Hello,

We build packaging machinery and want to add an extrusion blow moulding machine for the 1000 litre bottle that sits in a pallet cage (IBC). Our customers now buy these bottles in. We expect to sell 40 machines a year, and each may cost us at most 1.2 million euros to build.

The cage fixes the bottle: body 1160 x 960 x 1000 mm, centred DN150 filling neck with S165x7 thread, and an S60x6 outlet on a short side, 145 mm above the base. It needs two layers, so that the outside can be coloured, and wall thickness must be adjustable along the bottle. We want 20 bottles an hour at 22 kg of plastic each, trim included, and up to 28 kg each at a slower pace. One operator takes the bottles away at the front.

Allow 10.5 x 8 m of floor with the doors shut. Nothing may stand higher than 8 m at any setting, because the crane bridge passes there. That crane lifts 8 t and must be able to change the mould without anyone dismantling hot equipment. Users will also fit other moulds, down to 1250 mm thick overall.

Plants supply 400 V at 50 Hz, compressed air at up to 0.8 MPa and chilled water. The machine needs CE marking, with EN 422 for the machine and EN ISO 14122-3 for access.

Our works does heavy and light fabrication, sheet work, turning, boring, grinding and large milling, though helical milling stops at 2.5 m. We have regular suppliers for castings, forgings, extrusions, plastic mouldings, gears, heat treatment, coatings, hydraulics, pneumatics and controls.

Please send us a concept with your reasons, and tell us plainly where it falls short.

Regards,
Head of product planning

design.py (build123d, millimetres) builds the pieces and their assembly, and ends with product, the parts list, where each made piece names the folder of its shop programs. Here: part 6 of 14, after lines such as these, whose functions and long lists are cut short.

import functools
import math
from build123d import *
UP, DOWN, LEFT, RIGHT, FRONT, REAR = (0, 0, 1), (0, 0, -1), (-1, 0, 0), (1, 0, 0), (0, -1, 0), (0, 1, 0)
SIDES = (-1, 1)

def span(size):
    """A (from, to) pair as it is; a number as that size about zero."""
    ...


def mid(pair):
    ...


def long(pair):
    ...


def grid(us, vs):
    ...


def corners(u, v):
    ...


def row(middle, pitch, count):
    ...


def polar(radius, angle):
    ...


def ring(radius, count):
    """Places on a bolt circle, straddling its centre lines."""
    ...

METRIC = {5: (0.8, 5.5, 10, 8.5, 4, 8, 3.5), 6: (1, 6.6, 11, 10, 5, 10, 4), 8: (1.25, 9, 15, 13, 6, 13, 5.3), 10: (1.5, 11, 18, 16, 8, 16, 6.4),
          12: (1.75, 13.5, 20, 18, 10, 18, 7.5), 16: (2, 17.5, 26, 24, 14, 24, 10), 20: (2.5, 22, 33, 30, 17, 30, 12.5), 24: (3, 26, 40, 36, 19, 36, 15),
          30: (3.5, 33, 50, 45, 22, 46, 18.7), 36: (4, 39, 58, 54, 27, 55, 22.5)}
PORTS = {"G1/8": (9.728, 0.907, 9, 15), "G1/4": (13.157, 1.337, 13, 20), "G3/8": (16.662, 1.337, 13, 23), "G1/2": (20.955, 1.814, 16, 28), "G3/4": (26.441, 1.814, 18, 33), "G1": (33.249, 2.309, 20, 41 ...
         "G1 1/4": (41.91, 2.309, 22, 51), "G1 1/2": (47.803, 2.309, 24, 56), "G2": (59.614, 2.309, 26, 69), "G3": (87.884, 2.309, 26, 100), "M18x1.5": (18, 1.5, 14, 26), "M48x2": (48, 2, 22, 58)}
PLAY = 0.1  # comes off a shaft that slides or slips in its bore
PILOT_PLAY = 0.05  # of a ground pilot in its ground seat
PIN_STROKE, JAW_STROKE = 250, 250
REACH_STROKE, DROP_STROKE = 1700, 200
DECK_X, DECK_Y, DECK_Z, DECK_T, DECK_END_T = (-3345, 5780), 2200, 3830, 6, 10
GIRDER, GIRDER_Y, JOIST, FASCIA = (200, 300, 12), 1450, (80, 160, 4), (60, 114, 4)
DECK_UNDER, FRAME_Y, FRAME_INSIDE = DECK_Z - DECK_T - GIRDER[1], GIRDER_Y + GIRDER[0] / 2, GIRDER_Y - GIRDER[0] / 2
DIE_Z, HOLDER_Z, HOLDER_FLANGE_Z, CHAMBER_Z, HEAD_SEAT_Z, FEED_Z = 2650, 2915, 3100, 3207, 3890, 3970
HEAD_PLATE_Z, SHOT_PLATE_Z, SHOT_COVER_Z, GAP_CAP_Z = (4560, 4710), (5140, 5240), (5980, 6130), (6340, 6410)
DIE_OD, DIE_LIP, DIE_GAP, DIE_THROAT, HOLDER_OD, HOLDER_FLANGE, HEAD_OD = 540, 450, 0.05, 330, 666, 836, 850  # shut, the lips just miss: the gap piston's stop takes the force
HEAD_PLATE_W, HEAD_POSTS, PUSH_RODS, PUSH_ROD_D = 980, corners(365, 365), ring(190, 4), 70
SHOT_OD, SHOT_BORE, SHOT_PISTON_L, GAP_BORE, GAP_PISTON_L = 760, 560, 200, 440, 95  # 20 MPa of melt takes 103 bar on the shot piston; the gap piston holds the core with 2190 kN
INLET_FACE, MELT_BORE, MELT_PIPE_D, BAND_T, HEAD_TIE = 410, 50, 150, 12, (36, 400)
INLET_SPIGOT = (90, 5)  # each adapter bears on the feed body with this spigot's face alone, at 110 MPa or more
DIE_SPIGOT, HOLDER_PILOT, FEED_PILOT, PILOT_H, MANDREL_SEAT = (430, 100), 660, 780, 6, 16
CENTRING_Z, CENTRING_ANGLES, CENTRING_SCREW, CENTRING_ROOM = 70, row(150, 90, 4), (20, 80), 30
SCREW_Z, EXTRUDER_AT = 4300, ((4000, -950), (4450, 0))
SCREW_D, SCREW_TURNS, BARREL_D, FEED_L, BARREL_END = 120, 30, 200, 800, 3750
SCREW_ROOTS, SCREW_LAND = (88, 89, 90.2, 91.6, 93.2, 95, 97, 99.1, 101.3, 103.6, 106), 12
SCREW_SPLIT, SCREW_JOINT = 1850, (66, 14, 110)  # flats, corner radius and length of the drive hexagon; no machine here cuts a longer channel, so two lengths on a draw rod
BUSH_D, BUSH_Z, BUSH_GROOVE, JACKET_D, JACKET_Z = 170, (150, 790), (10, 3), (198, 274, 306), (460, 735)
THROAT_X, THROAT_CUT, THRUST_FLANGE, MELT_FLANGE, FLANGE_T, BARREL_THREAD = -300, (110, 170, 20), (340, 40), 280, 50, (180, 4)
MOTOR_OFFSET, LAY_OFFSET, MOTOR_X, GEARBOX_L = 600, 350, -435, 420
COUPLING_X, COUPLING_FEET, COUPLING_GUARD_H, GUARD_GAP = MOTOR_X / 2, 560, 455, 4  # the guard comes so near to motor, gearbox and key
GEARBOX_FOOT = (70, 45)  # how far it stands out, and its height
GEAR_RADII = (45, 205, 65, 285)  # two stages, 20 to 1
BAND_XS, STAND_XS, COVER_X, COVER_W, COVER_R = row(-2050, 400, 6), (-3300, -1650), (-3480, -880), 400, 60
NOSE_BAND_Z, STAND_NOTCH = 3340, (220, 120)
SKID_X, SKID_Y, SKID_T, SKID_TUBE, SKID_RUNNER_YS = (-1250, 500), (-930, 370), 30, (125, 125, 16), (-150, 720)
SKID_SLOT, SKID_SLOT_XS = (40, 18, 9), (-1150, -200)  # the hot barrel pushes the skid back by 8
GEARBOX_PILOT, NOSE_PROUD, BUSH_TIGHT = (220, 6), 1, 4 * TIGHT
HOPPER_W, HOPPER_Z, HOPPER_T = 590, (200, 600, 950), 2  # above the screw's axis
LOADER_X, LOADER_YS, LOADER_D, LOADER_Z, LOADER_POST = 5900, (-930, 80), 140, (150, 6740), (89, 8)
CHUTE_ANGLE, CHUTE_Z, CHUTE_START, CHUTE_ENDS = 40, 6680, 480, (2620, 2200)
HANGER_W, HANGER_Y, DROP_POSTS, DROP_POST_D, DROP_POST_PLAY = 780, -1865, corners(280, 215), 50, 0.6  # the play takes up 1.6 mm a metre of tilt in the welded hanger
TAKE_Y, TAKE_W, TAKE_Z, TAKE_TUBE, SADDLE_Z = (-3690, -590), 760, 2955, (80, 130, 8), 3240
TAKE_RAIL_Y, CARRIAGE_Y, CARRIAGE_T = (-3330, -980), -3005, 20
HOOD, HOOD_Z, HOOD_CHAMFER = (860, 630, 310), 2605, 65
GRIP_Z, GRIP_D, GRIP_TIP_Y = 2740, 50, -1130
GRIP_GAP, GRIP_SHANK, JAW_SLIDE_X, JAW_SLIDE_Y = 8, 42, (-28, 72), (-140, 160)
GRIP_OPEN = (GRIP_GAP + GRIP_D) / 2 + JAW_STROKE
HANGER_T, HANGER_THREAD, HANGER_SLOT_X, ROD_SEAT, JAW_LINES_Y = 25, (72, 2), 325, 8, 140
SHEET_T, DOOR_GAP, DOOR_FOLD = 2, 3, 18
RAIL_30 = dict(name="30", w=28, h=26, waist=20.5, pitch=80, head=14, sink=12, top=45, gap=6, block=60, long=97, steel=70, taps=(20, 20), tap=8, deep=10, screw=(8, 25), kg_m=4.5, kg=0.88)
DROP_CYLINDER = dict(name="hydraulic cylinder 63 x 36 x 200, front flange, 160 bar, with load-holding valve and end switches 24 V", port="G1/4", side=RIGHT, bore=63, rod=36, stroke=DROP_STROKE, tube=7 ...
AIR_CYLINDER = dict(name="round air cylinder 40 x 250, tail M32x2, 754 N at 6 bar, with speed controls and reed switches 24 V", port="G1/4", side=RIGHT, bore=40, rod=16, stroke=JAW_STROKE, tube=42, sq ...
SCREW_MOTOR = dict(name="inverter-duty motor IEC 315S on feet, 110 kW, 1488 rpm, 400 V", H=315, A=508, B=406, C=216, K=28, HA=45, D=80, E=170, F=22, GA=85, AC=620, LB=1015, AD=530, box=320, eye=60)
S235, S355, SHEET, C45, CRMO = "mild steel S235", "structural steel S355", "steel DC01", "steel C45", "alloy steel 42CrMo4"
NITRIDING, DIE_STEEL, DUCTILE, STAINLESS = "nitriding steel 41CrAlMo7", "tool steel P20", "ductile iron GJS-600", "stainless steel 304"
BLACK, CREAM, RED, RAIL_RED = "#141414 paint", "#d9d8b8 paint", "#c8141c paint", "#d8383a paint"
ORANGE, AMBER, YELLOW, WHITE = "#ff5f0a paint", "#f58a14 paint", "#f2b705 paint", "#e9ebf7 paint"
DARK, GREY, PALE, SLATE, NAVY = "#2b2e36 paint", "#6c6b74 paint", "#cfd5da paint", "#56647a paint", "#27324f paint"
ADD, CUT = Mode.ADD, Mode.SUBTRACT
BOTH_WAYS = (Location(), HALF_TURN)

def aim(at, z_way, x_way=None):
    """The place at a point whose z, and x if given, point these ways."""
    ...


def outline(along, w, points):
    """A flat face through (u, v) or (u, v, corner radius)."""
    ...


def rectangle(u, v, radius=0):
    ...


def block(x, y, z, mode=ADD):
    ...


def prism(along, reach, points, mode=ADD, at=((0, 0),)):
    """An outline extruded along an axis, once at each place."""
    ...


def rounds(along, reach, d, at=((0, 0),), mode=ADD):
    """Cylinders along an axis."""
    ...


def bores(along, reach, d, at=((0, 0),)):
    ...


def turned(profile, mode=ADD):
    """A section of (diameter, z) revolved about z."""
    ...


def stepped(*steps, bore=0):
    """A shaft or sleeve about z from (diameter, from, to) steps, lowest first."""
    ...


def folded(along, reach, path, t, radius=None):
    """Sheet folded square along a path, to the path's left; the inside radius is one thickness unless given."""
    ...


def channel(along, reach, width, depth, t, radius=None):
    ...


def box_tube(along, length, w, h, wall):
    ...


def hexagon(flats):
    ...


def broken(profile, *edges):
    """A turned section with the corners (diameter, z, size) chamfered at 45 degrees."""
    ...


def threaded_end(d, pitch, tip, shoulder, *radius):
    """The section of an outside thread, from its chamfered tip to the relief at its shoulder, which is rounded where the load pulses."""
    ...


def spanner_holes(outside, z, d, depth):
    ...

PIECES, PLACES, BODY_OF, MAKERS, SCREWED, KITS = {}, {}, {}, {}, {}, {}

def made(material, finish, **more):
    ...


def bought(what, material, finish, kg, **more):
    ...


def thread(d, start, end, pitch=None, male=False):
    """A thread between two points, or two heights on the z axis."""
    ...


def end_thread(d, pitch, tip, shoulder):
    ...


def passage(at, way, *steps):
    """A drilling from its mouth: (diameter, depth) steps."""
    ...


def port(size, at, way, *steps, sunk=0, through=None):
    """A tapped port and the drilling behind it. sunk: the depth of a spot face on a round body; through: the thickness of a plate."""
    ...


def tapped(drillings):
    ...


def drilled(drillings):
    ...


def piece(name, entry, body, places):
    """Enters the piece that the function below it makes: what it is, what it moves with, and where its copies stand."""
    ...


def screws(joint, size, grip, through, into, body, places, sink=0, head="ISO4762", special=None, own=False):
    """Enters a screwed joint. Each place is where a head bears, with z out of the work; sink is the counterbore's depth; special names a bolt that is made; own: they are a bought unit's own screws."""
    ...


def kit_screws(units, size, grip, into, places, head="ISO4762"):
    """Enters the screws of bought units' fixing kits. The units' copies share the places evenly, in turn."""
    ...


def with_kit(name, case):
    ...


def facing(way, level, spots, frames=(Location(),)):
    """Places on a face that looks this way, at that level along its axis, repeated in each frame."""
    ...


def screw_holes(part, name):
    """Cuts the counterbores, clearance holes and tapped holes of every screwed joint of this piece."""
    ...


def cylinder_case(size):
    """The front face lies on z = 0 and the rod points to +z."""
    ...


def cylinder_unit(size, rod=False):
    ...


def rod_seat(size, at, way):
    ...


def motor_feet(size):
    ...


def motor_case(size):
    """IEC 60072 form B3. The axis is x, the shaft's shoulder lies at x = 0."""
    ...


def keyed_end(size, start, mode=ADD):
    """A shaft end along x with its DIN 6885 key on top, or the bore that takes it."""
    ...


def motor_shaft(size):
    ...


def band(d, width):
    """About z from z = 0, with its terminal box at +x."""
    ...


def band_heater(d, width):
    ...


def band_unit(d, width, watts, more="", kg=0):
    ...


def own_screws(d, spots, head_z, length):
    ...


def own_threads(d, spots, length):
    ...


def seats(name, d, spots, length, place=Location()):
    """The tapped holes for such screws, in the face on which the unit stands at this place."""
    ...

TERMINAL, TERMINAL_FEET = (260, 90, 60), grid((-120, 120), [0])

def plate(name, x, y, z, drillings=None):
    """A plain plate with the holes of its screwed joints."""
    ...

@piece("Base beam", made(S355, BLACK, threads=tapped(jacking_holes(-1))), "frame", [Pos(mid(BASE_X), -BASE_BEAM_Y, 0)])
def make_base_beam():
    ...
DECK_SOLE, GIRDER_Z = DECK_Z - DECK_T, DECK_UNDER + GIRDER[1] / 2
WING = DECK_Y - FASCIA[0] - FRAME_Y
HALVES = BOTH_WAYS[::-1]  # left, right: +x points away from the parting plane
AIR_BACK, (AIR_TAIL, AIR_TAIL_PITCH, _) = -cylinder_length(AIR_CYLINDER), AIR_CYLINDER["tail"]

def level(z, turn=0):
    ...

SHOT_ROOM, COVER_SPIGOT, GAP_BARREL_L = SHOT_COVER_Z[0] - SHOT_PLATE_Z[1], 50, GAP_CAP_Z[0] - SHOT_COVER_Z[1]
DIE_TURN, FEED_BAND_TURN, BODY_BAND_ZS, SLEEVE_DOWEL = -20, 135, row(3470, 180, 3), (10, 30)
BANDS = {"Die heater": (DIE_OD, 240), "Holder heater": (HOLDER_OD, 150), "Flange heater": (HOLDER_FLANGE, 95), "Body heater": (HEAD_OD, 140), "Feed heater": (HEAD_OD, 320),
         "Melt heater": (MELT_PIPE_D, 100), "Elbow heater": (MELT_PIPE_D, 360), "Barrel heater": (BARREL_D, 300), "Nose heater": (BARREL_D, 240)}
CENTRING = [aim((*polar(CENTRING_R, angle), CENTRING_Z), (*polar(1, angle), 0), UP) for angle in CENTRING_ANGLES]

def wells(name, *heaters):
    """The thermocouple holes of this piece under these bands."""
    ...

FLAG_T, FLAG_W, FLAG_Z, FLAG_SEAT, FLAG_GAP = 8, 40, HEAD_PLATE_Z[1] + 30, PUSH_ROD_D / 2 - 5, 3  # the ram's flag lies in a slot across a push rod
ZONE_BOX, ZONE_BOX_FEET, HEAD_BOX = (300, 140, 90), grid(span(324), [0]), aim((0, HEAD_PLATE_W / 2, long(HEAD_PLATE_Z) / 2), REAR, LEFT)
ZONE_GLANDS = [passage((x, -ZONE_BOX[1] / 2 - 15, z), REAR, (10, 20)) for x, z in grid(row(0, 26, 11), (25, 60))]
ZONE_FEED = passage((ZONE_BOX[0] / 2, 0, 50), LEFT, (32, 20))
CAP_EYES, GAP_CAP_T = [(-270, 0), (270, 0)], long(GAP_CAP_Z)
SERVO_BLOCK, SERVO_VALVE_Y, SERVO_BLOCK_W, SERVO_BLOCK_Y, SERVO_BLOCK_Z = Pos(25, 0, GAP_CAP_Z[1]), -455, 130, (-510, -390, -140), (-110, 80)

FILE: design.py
screws("die centring", CENTRING_SCREW, CENTRING_ROOM, [], ["Die holder"], "platform", [PLACES["Die holder"][0] * at for at in CENTRING])
screws("die holder", (30, 160), CHAMBER_Z - HOLDER_FLANGE_Z, ["Die holder"], ["Chamber body"], "platform", facing(DOWN, HOLDER_FLANGE_Z, ring(372, 12)))
screws("band stops", (10, 35), 0, [], ["Chamber body"], "platform", facing(REAR, HEAD_OD / 2, [(0, z - METRIC[10][3] / 2) for z in BODY_BAND_ZS], level(0, -90)))  # the body's heaters rest on their heads
screws("head seat", (24, 110), FEED_Z - HEAD_SEAT_Z, ["Chamber body"], ["Head seat"], "platform", facing(UP, FEED_Z, ring(525, 4)))
screws("feed body", (36, 140), 60, ["Feed body"], ["Chamber body"], "platform", facing(UP, FEED_Z + 60, ring(458, 12)))
screws("head plate", (36, 140), 90, ["Head plate"], ["Feed body"], "platform", facing(UP, HEAD_PLATE_Z[0] + 90, ring(386, 12)), sink=long(HEAD_PLATE_Z) - 90)
screws("mandrel", (30, 160), 114 - MANDREL_SEAT, ["Head plate"], ["Mandrel"], "platform", facing(UP, HEAD_PLATE_Z[0] + 114, ring(106, 6)), sink=long(HEAD_PLATE_Z) - 114)
screws("ram flag", (10, 35), FLAG_T, ["Ram flag"], ["Push rod"], "ram", facing(REAR, FLAG_T, [(PUSH_RODS[0][0], 0)], PLACES["Ram flag"]))
screws("shot barrel", (36, 140), long(SHOT_PLATE_Z), ["Shot plate"], ["Shot barrel"], "platform", facing(DOWN, SHOT_PLATE_Z[0], ring(335, 12)))
screws("shot piston", (24, 110), 70, ["Shot piston"], ["Push rod"], "ram", facing(UP, SHOT_PLATE_Z[1] + 70, PUSH_RODS), sink=SHOT_PISTON_L - 70)
screws("gap cap", HEAD_TIE, GAP_CAP_Z[0] + 34 - SHOT_COVER_Z[0] - COVER_SPIGOT, ["Gap cap", "Shot cover"], ["Shot barrel"], "platform", facing(UP, GAP_CAP_Z[0] + 34, ring(328, 20)), sink=GAP_CAP_T - 34, special="Head tie bolt")
screws("servo block", (12, 100), SERVO_BLOCK_Z[1], ["Servo valve block"], ["Gap cap"], "platform", facing(UP, SERVO_BLOCK_Z[1], grid((-45, 45), (-170, -260)), [SERVO_BLOCK]))


# ================================================================ Two extruders. x = 0 is the gearbox's face; each motor lies beside its barrel

EXTRUDERS, OUTBOARD = [Pos(x, y, SCREW_Z) for x, y in EXTRUDER_AT], (-1, 1)
BARRELS = [at * aim((0, 0, 0), LEFT, UP) for at in EXTRUDERS]  # z runs toward the head, x is up
SCREW_BODIES, LAY_BODIES, ROTOR_BODIES = ([f"{which} {what}" for which in ("front", "rear")] for what in ("screw", "lay shaft", "rotor"))
SCREW_MOTORS = [at * Pos(MOTOR_X, side * MOTOR_OFFSET, 0) for at, side in zip(EXTRUDERS, OUTBOARD)]
SKID_TOP = -SCREW_MOTOR["H"]
GEARBOX = "extruder gearbox, hardened helical reducer, ratio 20, 16 kN m, with thrust bearing and two hardened dowels 25 in its barrel flange"
GEARBOX_Y = (-330, MOTOR_OFFSET + 260)
GEARBOX_FEET, THRUST_R = grid((-35, GEARBOX_L + 35), (-260, 820)), 142
THRUST_BOLTS, THRUST_DOWELS, THRUST_DOWEL = ring(THRUST_R, 6), grid(span(2 * THRUST_R), [0]), (25, 38)  # the bolts take 452 kN of thrust, each dowel 56 kN at the peak torque
SHANK = dict(D=100, E=300, F=28, GA=106)  # with two keys
INPUT_END_X = MOTOR_X + SCREW_MOTOR["E"] + 45


def outboard(spots):
    """Places on both skids: the rear one is the front one's mirror image."""
    return [at * Pos(x, side * y, z) for at, side in zip(EXTRUDERS, OUTBOARD) for x, y, z in spots]


SKID_SLOTS, RUNNER_TAPS = grid(SKID_SLOT_XS, [-SKID_RUNNER_YS[0]]), [(x - mid(SKID_X), 0) for x in SKID_SLOT_XS]
RUNNER_TOP = (SKID_TUBE[1] / 2, SKID_TUBE[1] / 2 - SKID_TUBE[2])


@piece("Skid runner", made(S235, DARK, threads=[thread(12, *((*tap, z) for z in RUNNER_TOP)) for tap in RUNNER_TAPS]), "platform",
       outboard([(mid(SKID_X), y, SKID_TOP - SKID_T - RUNNER_TOP[0]) for y in SKID_RUNNER_YS]))
def make_skid_runner():
    with BuildPart() as runner:
        box_tube("x", long(SKID_X), *SKID_TUBE)
        bores("z", RUNNER_TOP, 12, RUNNER_TAPS)
    return runner.part


@piece("Skid plate", made(S235, DARK), "platform", [at * Pos(0, 0, SKID_TOP - SKID_T / 2) * Rot(turn, 0, 0) for at, turn in zip(EXTRUDERS, (0, 180))])
def make_skid_plate():
    with BuildPart() as skid:  # tapped through, so that it serves either way up
        block(SKID_X, SKID_Y, SKID_T)
        bores("z", SKID_T, 24, [*((x, -y) for x, y in GEARBOX_FEET), *((MOTOR_X + x, y - MOTOR_OFFSET) for x, y in motor_feet(SCREW_MOTOR))])
        bores("z", SKID_T, 8, grid([COUPLING_X], row(-MOTOR_OFFSET, COUPLING_FEET, 2)))
        prism("z", SKID_T, rectangle(*SKID_SLOT), CUT, SKID_SLOTS)
    return skid.part


@piece("Shoulder screw", bought("shoulder screw 16 x 40, M12, ISO 7379, 12.9", "alloy steel", "blackened steel", 0.11, threads=[thread(12, -4, -18, male=True)]), "platform",
       outboard([(x, SKID_RUNNER_YS[0], SKID_TOP - SKID_T) for x in SKID_SLOT_XS]))
def make_shoulder_screw():
    with BuildPart() as screw:  # it guides the skid on its greased runners and leaves it free to slide
        stepped((12, -18, -4), (9.6, -4, 0), (16, 0, 40), (24, 40, 50))
        prism("z", (43.4, 50), hexagon(8), CUT)
    return screw.part


def gearbox_case(side):
    (near, far), (pin, proud) = (side * y for y in GEARBOX_Y), THRUST_DOWEL
    with BuildPart() as dowel:
        turned(broken(rectangle((0, pin - PILOT_PLAY), (0, proud)), (pin - PILOT_PLAY, proud, 2)))
    with BuildPart() as case:
        prism("y", (near, far), [(0, SKID_TOP), (GEARBOX_L, SKID_TOP), (GEARBOX_L, 250), (GEARBOX_L - 70, 355), (70, 355), (0, 250)])
        block((-GEARBOX_FOOT[0], GEARBOX_L + GEARBOX_FOOT[0]), (near, far), (SKID_TOP, SKID_TOP + GEARBOX_FOOT[1]))
        block((100, GEARBOX_L - 100), (far - side * 300, far - side * 20), (355, 370))  # inspection cover
        prism("y", (far, far - side * 40), rectangle(60, 95, 10), CUT, grid(row(GEARBOX_L / 2, 125, 2), (-65, 95)))
        bores("y", (far, far - side * 40), 28, grid((45, GEARBOX_L - 45), (-240, 220)))
        block((80, GEARBOX_L - 80), (near + side * 30, far - side * 160), 590, CUT)
        rounds("x", (-GEARBOX_PILOT[1], 0), GEARBOX_PILOT[0] - PLAY)
        for y, d in ((0, 180), (MOTOR_OFFSET, SCREW_MOTOR["D"])):
            bores("x", (-GEARBOX_PILOT[1], GEARBOX_L - 20 * bool(y)), d + PLAY, [(side * y, 0)])
        bores("x", (20, GEARBOX_L - 20), 100 + PLAY, [(side * LAY_OFFSET, 0)])
        bores("z", (SKID_TOP, SKID_TOP + GEARBOX_FOOT[1]), 28, [(x, side * y) for x, y in GEARBOX_FEET])
        bores("x", (0, 50), 24, [(y, z) for z, y in THRUST_BOLTS])
        add([aim((0, y, z), LEFT) * dowel.part for z, y in THRUST_DOWELS])
    return case.part


GEARBOX_CASE = bought(GEARBOX, "cast iron", SLATE, 760, threads=[thread(24, (0, y, z), (50, y, z)) for z, y in THRUST_BOLTS])


@piece("Front gearbox", GEARBOX_CASE, "platform", EXTRUDERS[:1])
def make_front_gearbox():
    return with_kit("Front gearbox", gearbox_case(OUTBOARD[0]))


@piece("Rear gearbox", GEARBOX_CASE, "platform", EXTRUDERS[1:])
def make_rear_gearbox():
    return with_kit("Rear gearbox", gearbox_case(OUTBOARD[1]))


FIRST_STAGE, SECOND_STAGE = (80 + PLAY, 180), (200, GEARBOX_L - 80 - PLAY)


@piece("Gearbox output", bought(GEARBOX, "alloy steel", "steel", 290), SCREW_BODIES, EXTRUDERS)
def make_gearbox_output():
    with BuildPart() as shaft:
        rounds("x", (1, GEARBOX_L), 180)
        rounds("x", SECOND_STAGE, 2 * GEAR_RADII[3] - PLAY)
        keyed_end(SHANK, 0, CUT)
        block((0, SHANK["E"]), SHANK["F"], (SHANK["D"] / 2 - SHANK["GA"], 0), CUT)
        bores("x", (0, GEARBOX_L), METRIC[24][1])
    return shaft.part


@piece("Gearbox lay shaft", bought(GEARBOX, "alloy steel", "steel", 110), LAY_BODIES, outboard([(0, LAY_OFFSET, 0)]))
def make_gearbox_lay_shaft():
    with BuildPart() as shaft:
        rounds("x", (21, GEARBOX_L - 21), 100)
        rounds("x", FIRST_STAGE, 2 * GEAR_RADII[1] - PLAY)
        rounds("x", SECOND_STAGE, 2 * GEAR_RADII[2] - PLAY)
    return shaft.part


@piece("Gearbox input", bought(GEARBOX, "alloy steel", "steel", 26), ROTOR_BODIES, outboard([(0, MOTOR_OFFSET, 0)]))
def make_gearbox_input():
    with BuildPart() as shaft:
        keyed_end(SCREW_MOTOR, INPUT_END_X)
        rounds("x", (INPUT_END_X, GEARBOX_L - 21), SCREW_MOTOR["D"])
        for seat in (FIRST_STAGE, SECOND_STAGE):
            rounds("x", seat, 2 * GEAR_RADII[0] - PLAY)
    return shaft.part


@piece("Screw motor", bought(SCREW_MOTOR["name"], "cast iron", "#333c4e paint", 639), "platform", SCREW_MOTORS)
def make_screw_motor():
    return motor_case(SCREW_MOTOR)


@piece("Screw motor shaft", bought(SCREW_MOTOR["name"], C45, "steel", 260), ROTOR_BODIES, SCREW_MOTORS)
def make_screw_motor_shaft():
    return motor_shaft(SCREW_MOTOR)


@piece("Screw coupling", bought("elastic claw coupling 200 x 245, keyed bores 80, 3600 N m", "steel", "steel", 44), ROTOR_BODIES, SCREW_MOTORS)
def make_screw_coupling():
    with BuildPart() as coupling:
        rounds("x", (SCREW_MOTOR["E"] - 100, SCREW_MOTOR["E"] + 145), 200)
        for start in (0, INPUT_END_X - MOTOR_X):
            keyed_end(SCREW_MOTOR, start, CUT)
    return coupling.part


COUPLING_GUARDS = outboard([(COUPLING_X, MOTOR_OFFSET, SKID_TOP)])


@piece("Coupling guard", made(SHEET, YELLOW), "platform", COUPLING_GUARDS)
def make_coupling_guard():
    """The gearbox's face closes one end. Three flaps close the other round the motor's shaft, over which it is lowered"""
    end, wall_y, top, fold = -COUPLING_X - GUARD_GAP, COUPLING_FEET / 2 - 20, COUPLING_GUARD_H, 2 * SHEET_T
    slot, body = SCREW_MOTOR["GA"] - SCREW_MOTOR["D"] / 2 + GUARD_GAP, fold + 1 - end
    with BuildPart() as guard:
        folded("x", (body, end), [(side * (wall_y + y), z) for side in SIDES for y, z in [(0, top), (0, 0), (35, 0)][::side]], SHEET_T)
        for side in SIDES:
            folded("z", (2 * fold, top - fold), [(0, side * wall_y), (SHEET_T - end, side * wall_y), (SHEET_T - end, side * slot)][::-side], SHEET_T)
        folded("y", 2 * (slot - 1), [(SHEET_T - end, slot - SKID_TOP), (SHEET_T - end, top), (0, top)], SHEET_T)
        block((end - GEARBOX_FOOT[0], end), 2 * COUPLING_FEET, (0, GEARBOX_FOOT[1] + GUARD_GAP), CUT)
        screw_holes(guard, "Coupling guard")
    return guard.part


JACKET_FACE, JACKET_CORE = JACKET_D[2] / 2 + 22, 36
JACKET_PORTS = {name: port("G1 1/4", (side * JACKET_FACE, 0, z - side * 40), (-side, 0, 0), (JACKET_CORE, 60)) for name, side, z in zip(("in", "out"), SIDES, JACKET_Z)}


def throat():
    prism("x", (0, HOPPER_Z[0]), rectangle(*THROAT_CUT), CUT, [(0, -THROAT_X)])


def feed_housing_casting():
    with BuildPart() as casting:
        stepped((THRUST_FLANGE[0], 0, THRUST_FLANGE[1]), (230, THRUST_FLANGE[1], JACKET_Z[0] - 20), (JACKET_D[2], JACKET_Z[0] - 20, FEED_L))
        prism("x", (0, HOPPER_Z[0] - 10), rectangle(220, 276, 15), at=[(0, -THROAT_X)])
        for one in JACKET_PORTS.values():
            rounds("x", (0, one["at"][0]), 70, [one["at"][1:]])
            bores("x", (math.copysign(mid(JACKET_D) / 2, one["at"][0]), one["at"][0]), JACKET_CORE, [one["at"][1:]])
        turned(rectangle(JACKET_D[:2], JACKET_Z, 10), CUT)  # water jacket
        throat()
    return casting.part


@piece("Feed housing", made(DUCTILE, DARK, threads=tapped(JACKET_PORTS)), "platform", BARRELS)
def make_feed_housing():
    casting = feed_housing_casting()
    with BuildPart() as housing:
        add(casting)
        bores("z", (0, FEED_L), SCREW_D)
        bores("z", (BUSH_Z[0], FEED_L), BUSH_D)
        bores("z", (0, GEARBOX_PILOT[1] + 2), GEARBOX_PILOT[0])
        bores("z", (0, THRUST_FLANGE[1]), THRUST_DOWEL[0], THRUST_DOWELS)
        drilled(JACKET_PORTS)
        screw_holes(housing, "Feed housing")
    return housing.part


BUSH_GROOVES = [[tuple(Vector(*corner).rotate(Axis.Z, angle))[:2] for corner in rectangle((SCREW_D / 2 - 2, SCREW_D / 2 + BUSH_GROOVE[1]), BUSH_GROOVE[0])] for angle in range(0, 360, 45)]


@piece("Feed bush", made(NITRIDING, "steel"), "platform", BARRELS)
def make_feed_bush():
    with BuildPart() as bush:  # its grooves keep the pellets from turning with the screw
        turned(broken(rectangle((SCREW_D, BUSH_D + BUSH_TIGHT), BUSH_Z), (BUSH_D + BUSH_TIGHT, BUSH_Z[0], 3)))
        for groove in BUSH_GROOVES:
            prism("z", BUSH_Z, groove, CUT)
        throat()
    return bush.part


BARREL_L = BARREL_END - FEED_L
BARREL_NOSE = (*BARREL_THREAD, BARREL_L, BARREL_L - FLANGE_T)


@piece("Barrel", made(NITRIDING, "steel", threads=[end_thread(*BARREL_NOSE)]), "platform", [at * Pos(0, 0, FEED_L) for at in BARRELS])
def make_barrel():
    spigot, start = BUSH_D - PLAY, BUSH_Z[1] - FEED_L
    with BuildPart() as barrel:
        turned([(SCREW_D + 2 * BUSH_GROOVE[1], start), (spigot, start), (spigot, 0), (MELT_FLANGE, 0), (MELT_FLANGE, FLANGE_T), (BARREL_D, FLANGE_T), (BARREL_D, BARREL_L - FLANGE_T),
                *threaded_end(*BARREL_NOSE)[::-1], (SCREW_D, BARREL_L), (SCREW_D, FLANGE_T)])
        wells("Barrel", "Barrel heater", "Nose heater")
        screw_holes(barrel, "Barrel")
    return barrel.part


BARREL_NOSES = [at * Pos(0, 0, BARREL_END) for at in BARRELS]
MELT_BOLTS, INLET_BOLTS = ring(118, 6), ring(118, 4)


@piece("Barrel flange", made(CRMO, "steel", threads=[thread(BARREL_THREAD[0], -FLANGE_T, -NOSE_PROUD, BARREL_THREAD[1])]), "platform", BARREL_NOSES)
def make_barrel_flange():
    with BuildPart() as flange:  # it stands back, so that its screws press the barrel's nose tight against the melt
        stepped((MELT_FLANGE, -FLANGE_T, -NOSE_PROUD), bore=BARREL_THREAD[0])
        screw_holes(flange, "Barrel flange")
    return flange.part


SCREW_OD, FLIGHT_START, KEY_SEAT = SCREW_D - 3 * PLAY, BARREL_END - 40 - SCREW_TURNS * SCREW_D, (SHANK["F"], 280, SHANK["F"] / 2)
CHANNEL_START = FLIGHT_START - 30
SCREW_LENGTHS, KEY_FLOOR, JOINT_END = [(0, SCREW_SPLIT), (SCREW_SPLIT, BARREL_END - 35)], SHANK["D"] / 2 - 10, SCREW_SPLIT + SCREW_JOINT[2]
DRAW_ROD_Z, DRAW_ROD_SEAT = (-GEARBOX_L, JOINT_END + 40), seats("rod", 24, [(0, 0)], 38, aim((0, 0, JOINT_END + 2), DOWN))


def drive_hexagon(play=0):
    """It carries the torque and sets both lengths' flights in line."""
    return [(*corner, SCREW_JOINT[1] - play / 2) for corner in hexagon(SCREW_JOINT[0] - play)]


def screw_blank(k):
    """One length of the screw as turned."""
    start, end = SCREW_LENGTHS[k]
    with BuildPart() as blank:
        rounds("z", (start, end), SCREW_OD)
        if k:
            turned([(0, end), (SCREW_ROOTS[-1], end), (20, BARREL_END - 2), (0, BARREL_END - 2)])
        else:
            turned(broken(rectangle((0, SHANK["D"] - PLAY), (-SHANK["E"], 0)), (SHANK["D"] - PLAY, -SHANK["E"], 3)))
            turned(broken(rectangle((0, 80), (end, JOINT_END)), (80, JOINT_END, 9)))
    return blank.part


def screw_length(k):
    """Square pitch, a third each of feed, compression and metering. The root grows faster with each turn."""
    (start, end), (feed, *_, meter), third, blank = SCREW_LENGTHS[k], SCREW_ROOTS, SCREW_TURNS * SCREW_D / 3, screw_blank(k)
    section = outline("y", 0, rectangle((feed / 2 - 4, SCREW_OD / 2), (-SCREW_LAND, 0)))
    turn = Solid.sweep(section, Wire([Edge.make_helix(SCREW_D, SCREW_D, SCREW_OD / 2)]), is_frenet=True)
    with BuildPart() as flights:
        add([Pos(0, 0, z) * Rot(0, 0, 45) * turn for z in range(FLIGHT_START, BARREL_END - SCREW_D, SCREW_D) if start - SCREW_D < z < end + SCREW_LAND])
        block(2 * SCREW_D, 2 * SCREW_D, (start, end), Mode.INTERSECT)
    with BuildPart() as screw:
        add(blank)
        turned([(SCREW_D, CHANNEL_START), (feed, CHANNEL_START + 15), *zip(SCREW_ROOTS, row(FLIGHT_START + 1.5 * third + 30, SCREW_D, len(SCREW_ROOTS))), (meter, BARREL_END), (SCREW_D, BARREL_END)], CUT)
        add(flights.part)
        if k:
            prism("z", (start, JOINT_END + 2), drive_hexagon(), CUT)
            drilled(DRAW_ROD_SEAT)
        else:
            waste, spigot = (outline("z", end, points).outer_wire() for points in (rectangle(SCREW_D, SCREW_D), drive_hexagon(PILOT_PLAY)))
            extrude(Face(waste, [spigot]), amount=SCREW_JOINT[2], dir=UP, mode=CUT)
            for side in SIDES:
                prism("x", (side * KEY_FLOOR, side * SHANK["D"]), rectangle(*KEY_SEAT), CUT, [(0, -SHANK["E"] / 2)])
            bores("z", (-SHANK["E"], JOINT_END), METRIC[24][1])
    return screw.part


@piece("Extruder screw", made(NITRIDING, "steel"), SCREW_BODIES, BARRELS)
def make_extruder_screw():
    return screw_length(0)


@piece("Metering screw", made(NITRIDING, "steel", threads=tapped(DRAW_ROD_SEAT)), SCREW_BODIES, BARRELS)
def make_metering_screw():
    return screw_length(1)


@piece("Screw key", bought("parallel key DIN6885 A 28x16x280", C45, "steel", 0.96), SCREW_BODIES, [at * turn * Pos(KEY_FLOOR, 0, -SHANK["E"] / 2) for at in BARRELS for turn in BOTH_WAYS])
def make_screw_key():
    with BuildPart() as key:
        prism("x", (0, 16), rectangle(*KEY_SEAT))
    return key.part


@piece("Draw rod", bought(f"tie rod M24 x {long(DRAW_ROD_Z)} with hexagon head, 10.9", "alloy steel", "blackened steel", 8.7, threads=[thread(24, DRAW_ROD_Z[1], DRAW_ROD_Z[1] - 60, male=True)]), SCREW_BODIES, BARRELS)
def make_draw_rod():
    flats, high = METRIC[24][5:]
    with BuildPart() as rod:  # it draws the lengths together and into the gearbox
        rounds("z", DRAW_ROD_Z, 24)
        prism("z", (DRAW_ROD_Z[0] - high, DRAW_ROD_Z[0]), hexagon(flats))
    return rod.part


MELT_ELBOW, MELT_PIPE = BARREL_NOSES
MELT_PIPE_L, ELBOW_LEGS, FUNNEL_L = EXTRUDER_AT[1][0] - BARREL_END - INLET_FACE, (EXTRUDER_AT[0][0] - BARREL_END, -EXTRUDER_AT[0][1] - INLET_FACE), 80
# The standard M18x1.5 hole for melt transducers and rupture plugs: a 10.1 bore, 6 long, then a 45 degree seat out to 16.1, the thread, and 20 of room for the stem
MELT_TIP, MELT_SEAT_D, MELT_TIP_DEEP, MELT_THREAD_Z, MELT_STEM_ROOM = (10.1, 6), 16.1, 89, (52, 76), 20
MELT_SEAT_Z = (MELT_TIP_DEEP - MELT_TIP[1] - (MELT_SEAT_D - MELT_TIP[0]) / 2, MELT_TIP_DEEP - MELT_TIP[1])
MELT_PORTS = {name: aim((*polar(MELT_FLANGE / 2, angle), FLANGE_T / 2), (*polar(1, angle), 0), UP) for name, angle in (("sensor", 180), ("rupture", 120))}
MELT_THREAD = PORTS["M18x1.5"][:2]
MELT_THREADS = [thread(MELT_THREAD[0], *(tuple((at * Pos(0, 0, -z)).position) for z in MELT_THREAD_Z), MELT_THREAD[1]) for at in MELT_PORTS.values()]
MELT_STUD_Z = (-MELT_THREAD_Z[0] - 1, 3 - MELT_THREAD_Z[1])
MELT_STUD = thread(MELT_THREAD[0], *MELT_STUD_Z, MELT_THREAD[1], True)
MELT_SENSOR_PLUG = passage((0, 0, 150), DOWN, (6, 8))

MELT_SHELLS, ELBOW_SHELL, SHELL_CROWN = (Pos(0, 0, 55), Pos(0, 0, 95)), aim((0, 100, ELBOW_LEGS[0]), REAR), aim((MELT_PIPE_D / 2, 0, 0), RIGHT, UP)
SHELL_SCREWS = {name: grid((15, BANDS[name][1] - 15), [0]) for name in ("Melt heater", "Elbow heater")}
ELBOW_PORTS, PIPE_PORTS = (seats("heater", 6, SHELL_SCREWS["Melt heater"], 12, shell * SHELL_CROWN) for shell in MELT_SHELLS)
ELBOW_PORTS.update(seats("long heater", 6, SHELL_SCREWS["Elbow heater"], 12, ELBOW_SHELL * SHELL_CROWN))


def funnel(depth):
    """Leads from the barrel's bore down to the melt bore."""
    turned([(0, 0), (SCREW_D, 0), (MELT_BORE, FUNNEL_L), (MELT_BORE, depth), (0, depth)], CUT)


def melt_ports():
    (d, pitch), (start, end), (rim, seat), tip = MELT_THREAD, MELT_THREAD_Z, MELT_SEAT_Z, MELT_TIP[0]
    section = [(0, 0), (MELT_STEM_ROOM, 0), (MELT_STEM_ROOM, start), (d, start), (d, end), (d - pitch, end), (d - pitch, rim - 1), (MELT_SEAT_D, rim - 1), (MELT_SEAT_D, rim), (tip, seat), (tip, MELT_TIP_DEEP + 10), (0, MELT_TIP_DEEP + 10)]
    tool = Solid.revolve(outline("y", 0, [(across / 2, -z) for across, z in section]), 360, Axis.Z)
    add([at * tool for at in MELT_PORTS.values()], mode=CUT)


def melt_nose(stem):
    """Tip, sealing cone, thread and stem of a unit that screws into such a hole."""
    (d, _), (rim, seat), (start, end), tip, cone = MELT_THREAD, MELT_SEAT_Z, MELT_STUD_Z, MELT_TIP[0] - PLAY, MELT_SEAT_D - PLAY
    turned([(0, -MELT_TIP_DEEP), (tip, -MELT_TIP_DEEP), (tip, -seat - PLAY / 2), (cone, -rim - PLAY / 2), (cone, end), (d, end), (d, start), (cone, start), (cone, stem), (0, stem)])


def inlet_spigot(along, face, at):
    """The flange stands back from the feed body, so that its screws press the spigot tight against the melt."""
    bores(along, (face - NOSE_PROUD, face + INLET_SPIGOT[1]), MELT_FLANGE, [at])
    rounds(along, (face - NOSE_PROUD, face + INLET_SPIGOT[1]), INLET_SPIGOT[0] - 2 * PLAY, [at])


@piece("Melt pipe", made(CRMO, "steel", threads=[*MELT_THREADS, *tapped(PIPE_PORTS)]), "platform", [MELT_PIPE])
def make_melt_pipe():
    with BuildPart() as pipe:
        stepped((MELT_FLANGE, 0, FLANGE_T), (MELT_PIPE_D, FLANGE_T, MELT_PIPE_L - FLANGE_T), (MELT_FLANGE, MELT_PIPE_L - FLANGE_T, MELT_PIPE_L))
        inlet_spigot("z", MELT_PIPE_L, (0, 0))
        funnel(MELT_PIPE_L + INLET_SPIGOT[1])
        melt_ports()
        drilled(PIPE_PORTS)
        wells("Melt pipe", "Melt heater")
        screw_holes(pipe, "Melt pipe")
    return pipe.part


def melt_elbow_casting():
    inlet, outlet = ELBOW_LEGS
    with BuildPart() as casting:
        stepped((MELT_FLANGE, 0, FLANGE_T), (MELT_PIPE_D, FLANGE_T, inlet))
        prism("x", MELT_PIPE_D + 10, rectangle(MELT_PIPE_D + 30, MELT_PIPE_D + 30, 10), at=[(0, inlet)])
        rounds("y", (0, outlet), MELT_PIPE_D, [(0, inlet)])
        rounds("y", (outlet - FLANGE_T, outlet + INLET_SPIGOT[1]), MELT_FLANGE, [(0, inlet)])
    return casting.part


@piece("Melt elbow", made(CRMO, "steel", threads=[*MELT_THREADS, *tapped(ELBOW_PORTS)]), "platform", [MELT_ELBOW])
def make_melt_elbow():
    (inlet, outlet), casting = ELBOW_LEGS, melt_elbow_casting()
    with BuildPart() as elbow:
        add(casting)
        inlet_spigot("y", outlet, (0, inlet))
        funnel(inlet + MELT_BORE / 2)
        bores("y", (0, outlet + INLET_SPIGOT[1]), MELT_BORE - 2, [(0, inlet)])
        melt_ports()
        drilled(ELBOW_PORTS)
        wells("Melt elbow", "Melt heater", "Elbow heater")
        screw_holes(elbow, "Melt elbow")
    return elbow.part


def shell_unit(name, watts):
    d, width = BANDS[name]
    return bought(f"cast half-shell heater {d} x {width}, {watts} W, 400 V, with thermocouple and thermal cut-out", "aluminium", "aluminium", width / 100,
                  threads=[thread(6, *(tuple((SHELL_CROWN * Pos(x, y, z)).position) for z in (0, -12)), male=True) for x, y in SHELL_SCREWS[name]])


def shell_heater(name):
    d, width = BANDS[name]
    with BuildPart() as fixings:
        own_screws(6, SHELL_SCREWS[name], BAND_T - 1, 12)
    with BuildPart() as heater:
        band(d, width)
        block((-d, 10), 2 * d, (0, width), CUT)
        add(SHELL_CROWN * fixings.part)
    return heater.part


@piece("Melt heater", shell_unit("Melt heater", 1250), "platform", [at * shell for at, shell in zip(BARREL_NOSES, MELT_SHELLS)])
def make_melt_heater():
    return shell_heater("Melt heater")


@piece("Elbow heater", shell_unit("Elbow heater", 3500), "platform", [MELT_ELBOW * ELBOW_SHELL])
def make_elbow_heater():
    return shell_heater("Elbow heater")


@piece("Nose heater", band_unit(*BANDS["Nose heater"], 5000), "platform", [at * Pos(0, 0, NOSE_BAND_Z) for at in BARRELS])
def make_nose_heater():
    return band_heater(*BANDS["Nose heater"])


@piece("Rupture plug", bought("extruder rupture plug M18x1.5, bursts at 450 bar", "stainless steel", "stainless", 0.14, threads=[MELT_STUD]), "platform", [at * MELT_PORTS["rupture"] for at in BARREL_NOSES])
def make_rupture_plug():
    with BuildPart() as plug:  # it blows toward the deck
        melt_nose(4)
        prism("z", (4, 16), hexagon(22))
        bores("z", (1 - MELT_TIP_DEEP, 16), 6)
    return plug.part


@piece("Melt sensor", bought("melt pressure transducer M18x1.5, 500 bar, 24 V, 4 to 20 mA", "stainless steel", "stainless", 0.4, threads=[MELT_STUD]), "platform", [at * MELT_PORTS["sensor"] for at in BARREL_NOSES])
def make_melt_sensor():
    with BuildPart() as sensor:
        melt_nose(80)
        prism("z", (4, 16), hexagon(22))
        rounds("z", (80, MELT_SENSOR_PLUG["at"][2]), 38)
        drilled({"plug": MELT_SENSOR_PLUG})
    return sensor.part


@piece("Barrel heater", band_unit(*BANDS["Barrel heater"], 6700, ", and blower 230 V 120 W", 3.5), "platform", [at * Pos(0, 0, -x - BANDS["Barrel heater"][1] / 2) for at in BARRELS for x in BAND_XS])
def make_barrel_heater():
    with BuildPart() as heater:
        block((-215, -135), 100, (100, 200))  # the blower's mouth, scroll, motor and strap
        rounds("z", (100, 200), 150, [(-215, 0)])
        rounds("z", (200, 260), 80, [(-215, 0)])
        block((-150, -90), (47, 50), (100, 200))
        block((-215, -135), 94, (103, 197), CUT)
        bores("z", (100, 197), 90, [(-215, 0)])
        band(*BANDS["Barrel heater"])
    return heater.part


STAND_T = 30
STAND_BOX = aim((-STAND_T / 2, 0, -370), LEFT)
STAND_SEATS = seats("box", 6, ZONE_BOX_FEET, 12, STAND_BOX)


@piece("Barrel stand", made(S235, DARK, threads=tapped(STAND_SEATS)), "platform", [at * Pos(x, 0, 0) for at in EXTRUDERS for x in STAND_XS])
def make_barrel_stand():
    with BuildPart() as stand:  # the barrel lies on a jack bolt, set to its height, and slides both ways as it and the head grow
        block(STAND_T, COVER_W - 2 * SHEET_T, (DECK_Z - SCREW_Z, -30))
        prism("x", STAND_T, rectangle(STAND_NOTCH[0], 2 * STAND_NOTCH[1], 30), CUT)
        drilled(STAND_SEATS)
        screw_holes(stand, "Barrel stand")
    return stand.part

@piece("Zone box", bought("terminal box 300 x 140 x 90 with 22 glands, ceramic and thermocouple terminals, 400 V", "aluminium", DARK, 3.2, threads=own_threads(6, ZONE_BOX_FEET, 12)), "platform",
       [*(at * STAND_BOX for at in PLACES["Barrel stand"][::2]), PLACES["Head plate"][0] * HEAD_BOX])
def make_zone_box():
    w, h, deep = ZONE_BOX
    with BuildPart() as box:
        block(w + 48, 40, (0, 4))
        prism("z", (0, deep - 12), rectangle(w, h, 6))
        prism("z", (deep - 12, deep), rectangle(w + 4, h + 4, 8))
        rounds("y", (ZONE_GLANDS[0]["at"][1], 0), 20, [one["at"][::2] for one in ZONE_GLANDS])
        own_screws(6, ZONE_BOX_FEET, 4, 12)
        drilled(dict(enumerate([*ZONE_GLANDS, ZONE_FEED])))
    return box.part


@piece("Barrel cover", made(SHEET, "#45464a paint"), "platform", [at * Pos(mid(COVER_X), 0, 190) * Rot(180, 0, 0) for at in EXTRUDERS])
def make_barrel_cover():
    with BuildPart() as cover:
        channel("x", long(COVER_X), COVER_W, 380, SHEET_T, COVER_R)
        prism("z", (0, SHEET_T), rectangle(8, 200), CUT, [(x - mid(COVER_X), 0) for zone in BAND_XS for x in row(zone, 30, 6)])
        screw_holes(cover, "Barrel cover")
    return cover.part


HOPPERS, THROAT = [at * Pos(THROAT_X, 0, 0) for at in EXTRUDERS], 150
CHUTES = [aim((LOADER_X, y, CHUTE_Z), (-math.cos(math.radians(CHUTE_ANGLE)), 0, -math.sin(math.radians(CHUTE_ANGLE)))) for y in LOADER_YS]


@piece("Hopper flange", made(STAINLESS, "stainless"), "platform", [at * Pos(0, 0, HOPPER_Z[0]) for at in HOPPERS])
def make_hopper_flange():
    with BuildPart() as flange:
        prism("z", (-10, 0), rectangle(280, 220, 15))
        prism("z", (-10, 0), rectangle(THROAT - 10, 110, 10), CUT)
        screw_holes(flange, "Hopper flange")
    return flange.part


HOPPER_RUN = (HOPPER_W - THROAT) / 2
HOPPER_LEAN = math.degrees(math.atan2(HOPPER_RUN, long(HOPPER_Z)))
HOPPER_SIDES = [at * Rot(0, 0, 90 * k) * Pos(0, HOPPER_T - THROAT / 2, HOPPER_Z[0] + 1) * Rot(HOPPER_LEAN, 0, 0) for at in HOPPERS for k in range(1, 5)]


def hopper_side(chute=None):
    """It leans from the throat; its rim is folded upright."""
    slant = (long(HOPPER_Z) - 1) / math.cos(math.radians(HOPPER_LEAN))
    low, high, rim, t = THROAT / 2 - HOPPER_T, HOPPER_W / 2 - HOPPER_T - 1.1, long(HOPPER_Z[1:]), HOPPER_T
    knee, (y, z) = slant + t * math.tan(math.radians(HOPPER_LEAN / 2)), polar(rim, 90 - HOPPER_LEAN)
    with BuildPart() as side:
        prism("x", 2 * high, [(0, 0), (0, slant, t), (y, slant + z), (y - t * z / rim, slant + z + t * y / rim), (-t, knee, 2 * t), (-t, 0)])
        for end in SIDES:
            prism("y", (-t, 0), [(end * low, 0), (end * high, 0), (end * high, slant - 1)], CUT)
        if chute:
            with BuildSketch(Plane((0, 0, slant), RIGHT, (0, -z, y))), Locations(chute):
                SlotOverall(LOADER_D + 60, LOADER_D + 10, rotation=90)
            extrude(amount=t, mode=CUT)
    return side.part


@piece("Hopper side", made(STAINLESS, "stainless"), "platform", HOPPER_SIDES[1:])
def make_hopper_side():
    return hopper_side()


@piece("Hopper inlet side", made(STAINLESS, "stainless"), "platform", HOPPER_SIDES[:1])
def make_hopper_inlet_side():
    fall = (LOADER_X - EXTRUDER_AT[0][0] - THROAT_X - HOPPER_W / 2) * math.tan(math.radians(CHUTE_ANGLE))
    return hopper_side((LOADER_YS[0] - EXTRUDER_AT[0][1], CHUTE_Z - fall - SCREW_Z - HOPPER_Z[1]))


LOADER_GLAND = passage((0, LOADER_D / 2 + 30, LOADER_Z[0] + 300 - CHUTE_Z), FRONT, (10, 10))


@piece("Loader", bought("upright screw loader 140, 6.5 m, 600 kg/h, 400 V 1.5 kW", STAINLESS, "stainless", 120), "platform", [Pos(LOADER_X, y, CHUTE_Z) for y in LOADER_YS])
def make_loader():
    foot, top = (z - CHUTE_Z for z in LOADER_Z)
    with BuildPart() as loader:
        stepped((LOADER_D + 60, foot, foot + 350), (LOADER_D, foot + 350, -230), (LOADER_D + 16, -230, top - 25), (LOADER_D + 40, top - 25, top))
        with Locations(Pos(-CHUTES[0].position) * CHUTES[0] * Pos(0, 0, CHUTE_START / 2)):
            Cylinder(LOADER_D / 2 - 2, CHUTE_START)
            with Locations((0, 0, CHUTE_START / 2 - 45)):
                Cylinder(LOADER_D / 2 + 16, 30)
            Cylinder(LOADER_D / 2 - 6, CHUTE_START, mode=CUT)
        bores("z", (foot + 360, top - 5), LOADER_D - 6)
        prism("x", (0, LOADER_D), rectangle(80, (foot + 370, foot + 570), 20), CUT)  # above the motor the pellets come in from their bin
        drilled({"lead": LOADER_GLAND})
    return loader.part


def chute(end):
    with BuildPart() as tube:
        stepped((LOADER_D, 0, end - CHUTE_START + 30), bore=LOADER_D - 4)
    return tube.part


@piece("Front chute", made(STAINLESS, "stainless"), "platform", [CHUTES[0] * Pos(0, 0, CHUTE_START - 30)])
def make_front_chute():
    return chute(CHUTE_ENDS[0])


@piece("Rear chute", made(STAINLESS, "stainless"), "platform", [CHUTES[1] * Pos(0, 0, CHUTE_START - 30)])
def make_rear_chute():
    return chute(CHUTE_ENDS[1])


@piece("Loader bracket", made(S235, CREAM), "platform", [Pos(LOADER_X, y, z) for y in LOADER_YS for z in (DECK_UNDER + 10, DECK_SOLE - 30)])
def make_loader_bracket():
    with BuildPart() as bracket:
        block((DECK_X[1] - LOADER_X, 0), 240, (0, 15))
        bores("z", (0, 15), LOADER_D)
    return bracket.part


@piece("Loader post", made(S235, DARK), "platform", [Pos(LOADER_X - 212, LOADER_YS[1], DECK_Z)])
def make_loader_post():
    with BuildPart() as post:
        stepped((LOADER_POST[0], 0, CHUTE_Z - DECK_Z - 200), bore=LOADER_POST[0] - 2 * LOADER_POST[1])
        with Locations(PLACES["Loader post"][0].inverse() * CHUTES[1]):
            Cylinder(LOADER_D / 2 - 2, 4 * CHUTE_START, mode=CUT)
    return post.part


kit_screws(["Front gearbox", "Rear gearbox"], (24, 70), 45, "Skid plate", outboard([(x, y, SKID_TOP + GEARBOX_FOOT[1]) for x, y in GEARBOX_FEET]), head="ISO4017")
screws("screw motors", (24, 80), SCREW_MOTOR["HA"], [], ["Skid plate"], "platform", facing(UP, SKID_TOP + SCREW_MOTOR["HA"], motor_feet(SCREW_MOTOR), SCREW_MOTORS), head="ISO4017")
screws("coupling guards", (8, 16), SHEET_T, ["Coupling guard"], ["Skid plate"], "platform", facing(UP, SHEET_T, grid([0], span(COUPLING_FEET)), COUPLING_GUARDS), head="ISO7380")
screws("feed housings", (24, 80), THRUST_FLANGE[1], ["Feed housing"], [], "platform", facing(UP, THRUST_FLANGE[1], THRUST_BOLTS, BARRELS), head="ISO4017")
screws("barrels", (20, 80), FLANGE_T, ["Barrel"], ["Feed housing"], "platform", facing(UP, FEED_L + FLANGE_T, MELT_BOLTS, BARRELS))
screws("barrel noses", (20, 80), FLANGE_T, ["Barrel flange"], ["Melt pipe", "Melt elbow"], "platform", facing(DOWN, -FLANGE_T, MELT_BOLTS, BARREL_NOSES))
screws("head inlets", (20, 80), FLANGE_T, ["Melt pipe", "Melt elbow"], ["Feed body"], "platform",
       facing(FRONT, -INLET_FACE - FLANGE_T, INLET_BOLTS, level(SCREW_Z)) + facing(RIGHT, INLET_FACE + FLANGE_T, INLET_BOLTS, level(SCREW_Z)))
screws("barrel rests", (16, 55), STAND_NOTCH[1] - BARREL_D / 2 - METRIC[16][6], [], ["Barrel stand"], "platform", facing(UP, -BARREL_D / 2 - METRIC[16][6], [(0, 0)], PLACES["Barrel stand"]), head="ISO4017")
screws("barrel covers", (8, 16), SHEET_T, ["Barrel cover"], ["Barrel stand"], "platform", [at for side in SIDES for at in facing((0, side, 0), side * COVER_W / 2, grid(STAND_XS, [-140]), EXTRUDERS)], head="ISO7380")
screws("hoppers", (12, 45), 10, ["Hopper flange"], ["Feed housing"], "platform", facing(UP, HOPPER_Z[0], corners(120, 88), HOPPERS))


# ================================================================ Take-out: a gripper that runs in under the die and carries the bottle out by its top flash

HANGER, SADDLE, TAKE_FRAME = Pos(0, HANGER_Y, DECK_UNDER), Pos(0, HANGER_Y, SADDLE_Z), Pos(0, mid(TAKE_Y), TAKE_Z)
TAKE_X, SADDLE_T = (TAKE_W - TAKE_TUBE[0]) / 2, 25
TAKE_RAILS = [aim((side * TAKE_X, mid(TAKE_RAIL_Y), TAKE_Z), DOWN, REAR) for side in SIDES]
TAKE_BLOCKS = [aim((x, CARRIAGE_Y + y, TAKE_Z), DOWN, REAR) for x, y in corners(TAKE_X, 260)]
CARRIAGE = Pos(0, CARRIAGE_Y, TAKE_Z - RAIL_30["top"] - CARRIAGE_T)  # its plate's underside
CARRIAGE_W, CARRIAGE_L = (size - 2 * SHEET_T for size in HOOD[:2])
JAWS, JAW_BODIES = [CARRIAGE * half for half in HALVES], ["left jaw", "right jaw"]
JAW_PUSH, GRIP_DROP = (70, -32), GRIP_Z - CARRIAGE.position.Z
JAW_DRIVE_X = GRIP_OPEN + JAW_SLIDE_X[0] - JAW_STROKE - AIR_CYLINDER["nose"]
JAW_DRIVES, JAW_CHEEK_X = [jaw * aim((JAW_DRIVE_X, *JAW_PUSH), RIGHT) for jaw in JAWS], -AIR_BACK - JAW_DRIVE_X
DROP_DRIVE = HANGER * aim((0, 0, -16), DOWN)
RODLESS, RODLESS_L, RODLESS_Z = "rodless air cylinder 50 x 1700, 1178 N at 6 bar, cushioned, with reed switches 24 V", REACH_STROKE + 400, TAKE_Z + 70
RODLESS_AT = Pos(0, CARRIAGE_Y + REACH_STROKE / 2, RODLESS_Z)
RODLESS_FEET, RODLESS_TAPS = corners(60, RODLESS_L / 2 - 25), grid([0], (-100, 100))
RODLESS_PORTS = {"out": passage((45, 25 - RODLESS_L / 2, -40), LEFT, (10, 45)), "in": passage((45, RODLESS_L / 2 - 25, -40), LEFT, (10, 45)), "sensor": passage((45, RODLESS_L / 2 - 25, -70), LEFT, (8, 8))}
TAKE_TERMINAL, CARRIAGE_SLOT = aim((0, 300, -SADDLE_T), DOWN, LEFT), rectangle((180, 260), 44, 20)  # under the saddle
SADDLE_HOLES, BUSH_END = seats("terminal", 6, TERMINAL_FEET, 12, TAKE_TERMINAL), (*HANGER_THREAD, HANGER_T, 0)
JAW_SLIDE_HOLES = rod_seat(AIR_CYLINDER, (JAW_SLIDE_X[0], *JAW_PUSH), RIGHT)


@piece("Hanger floor", made(S235, CREAM, threads=[thread(HANGER_THREAD[0], (x, y, 0), (x, y, HANGER_T), HANGER_THREAD[1]) for x, y in DROP_POSTS]), "platform", [HANGER])
def make_hanger_floor():
    with BuildPart() as floor:
        block(HANGER_W, (-DECK_Y - HANGER_Y, -FRAME_Y - HANGER_Y), (0, HANGER_T))
        bores("z", (0, HANGER_T), HANGER_THREAD[0], DROP_POSTS)
        prism("z", (0, HANGER_T), [(-47, -47, 5), (47, -47, 5), (47, -16), (130, -16, 10), (130, 16, 10), (47, 16), (47, 47, 5), (-47, 47, 5)], CUT)  # the cylinder and its hoses
        prism("z", (0, HANGER_T), rectangle(44, 150, 20), CUT, grid((-HANGER_SLOT_X, HANGER_SLOT_X), [0]))
        screw_holes(floor, "Hanger floor")
    return floor.part


@piece("Hanger side", made(S235, CREAM), "platform", [Pos(side * (HANGER_W - DECK_END_T) / 2, -FRAME_Y, DECK_SOLE) for side in SIDES])
def make_hanger_side():
    tip, sole = FRAME_Y - DECK_Y + DECK_END_T, HANGER_T - GIRDER[1]
    with BuildPart() as side:
        prism("x", DECK_END_T, [(0, 0), (-WING, 0), (-WING, -FASCIA[1]), (tip, -FASCIA[1]), (tip, sole), (0, sole)])
    return side.part


@piece("Hanger front", made(S235, CREAM), "platform", [Pos(0, -DECK_Y, DECK_UNDER + HANGER_T)])
def make_hanger_front():
    return plate(None, HANGER_W, (0, DECK_END_T), (0, GIRDER[1] - FASCIA[1] - HANGER_T))


@piece("Hanger bush", made(DUCTILE, CREAM, threads=[end_thread(*BUSH_END)]), "platform", [HANGER * Pos(x, y, 0) for x, y in DROP_POSTS])
def make_hanger_bush():
    end, top = threaded_end(*BUSH_END), GIRDER[1] - 5
    with BuildPart() as bush:
        turned(broken([(DROP_POST_D, top), (end[0][0], top), *end, (82, 0), (82, -70), (DROP_POST_D, -70)], (82, -70, 2), (DROP_POST_D, top, 2)))
        spanner_holes(82, -20, 8, 6)
    return bush.part


@piece("Drop post", made(C45, "chrome"), "take-out", [SADDLE * Pos(x, y, 0) for x, y in DROP_POSTS])
def make_drop_post():
    with BuildPart() as post:
        rounds("z", (0, DECK_SOLE - SADDLE_Z + DROP_STROKE), DROP_POST_D - DROP_POST_PLAY)
        screw_holes(post, "Drop post")
    return post.part


@piece("Drop cylinder", cylinder_unit(DROP_CYLINDER), "platform", [DROP_DRIVE])
def make_drop_cylinder():
    return with_kit("Drop cylinder", cylinder_case(DROP_CYLINDER))
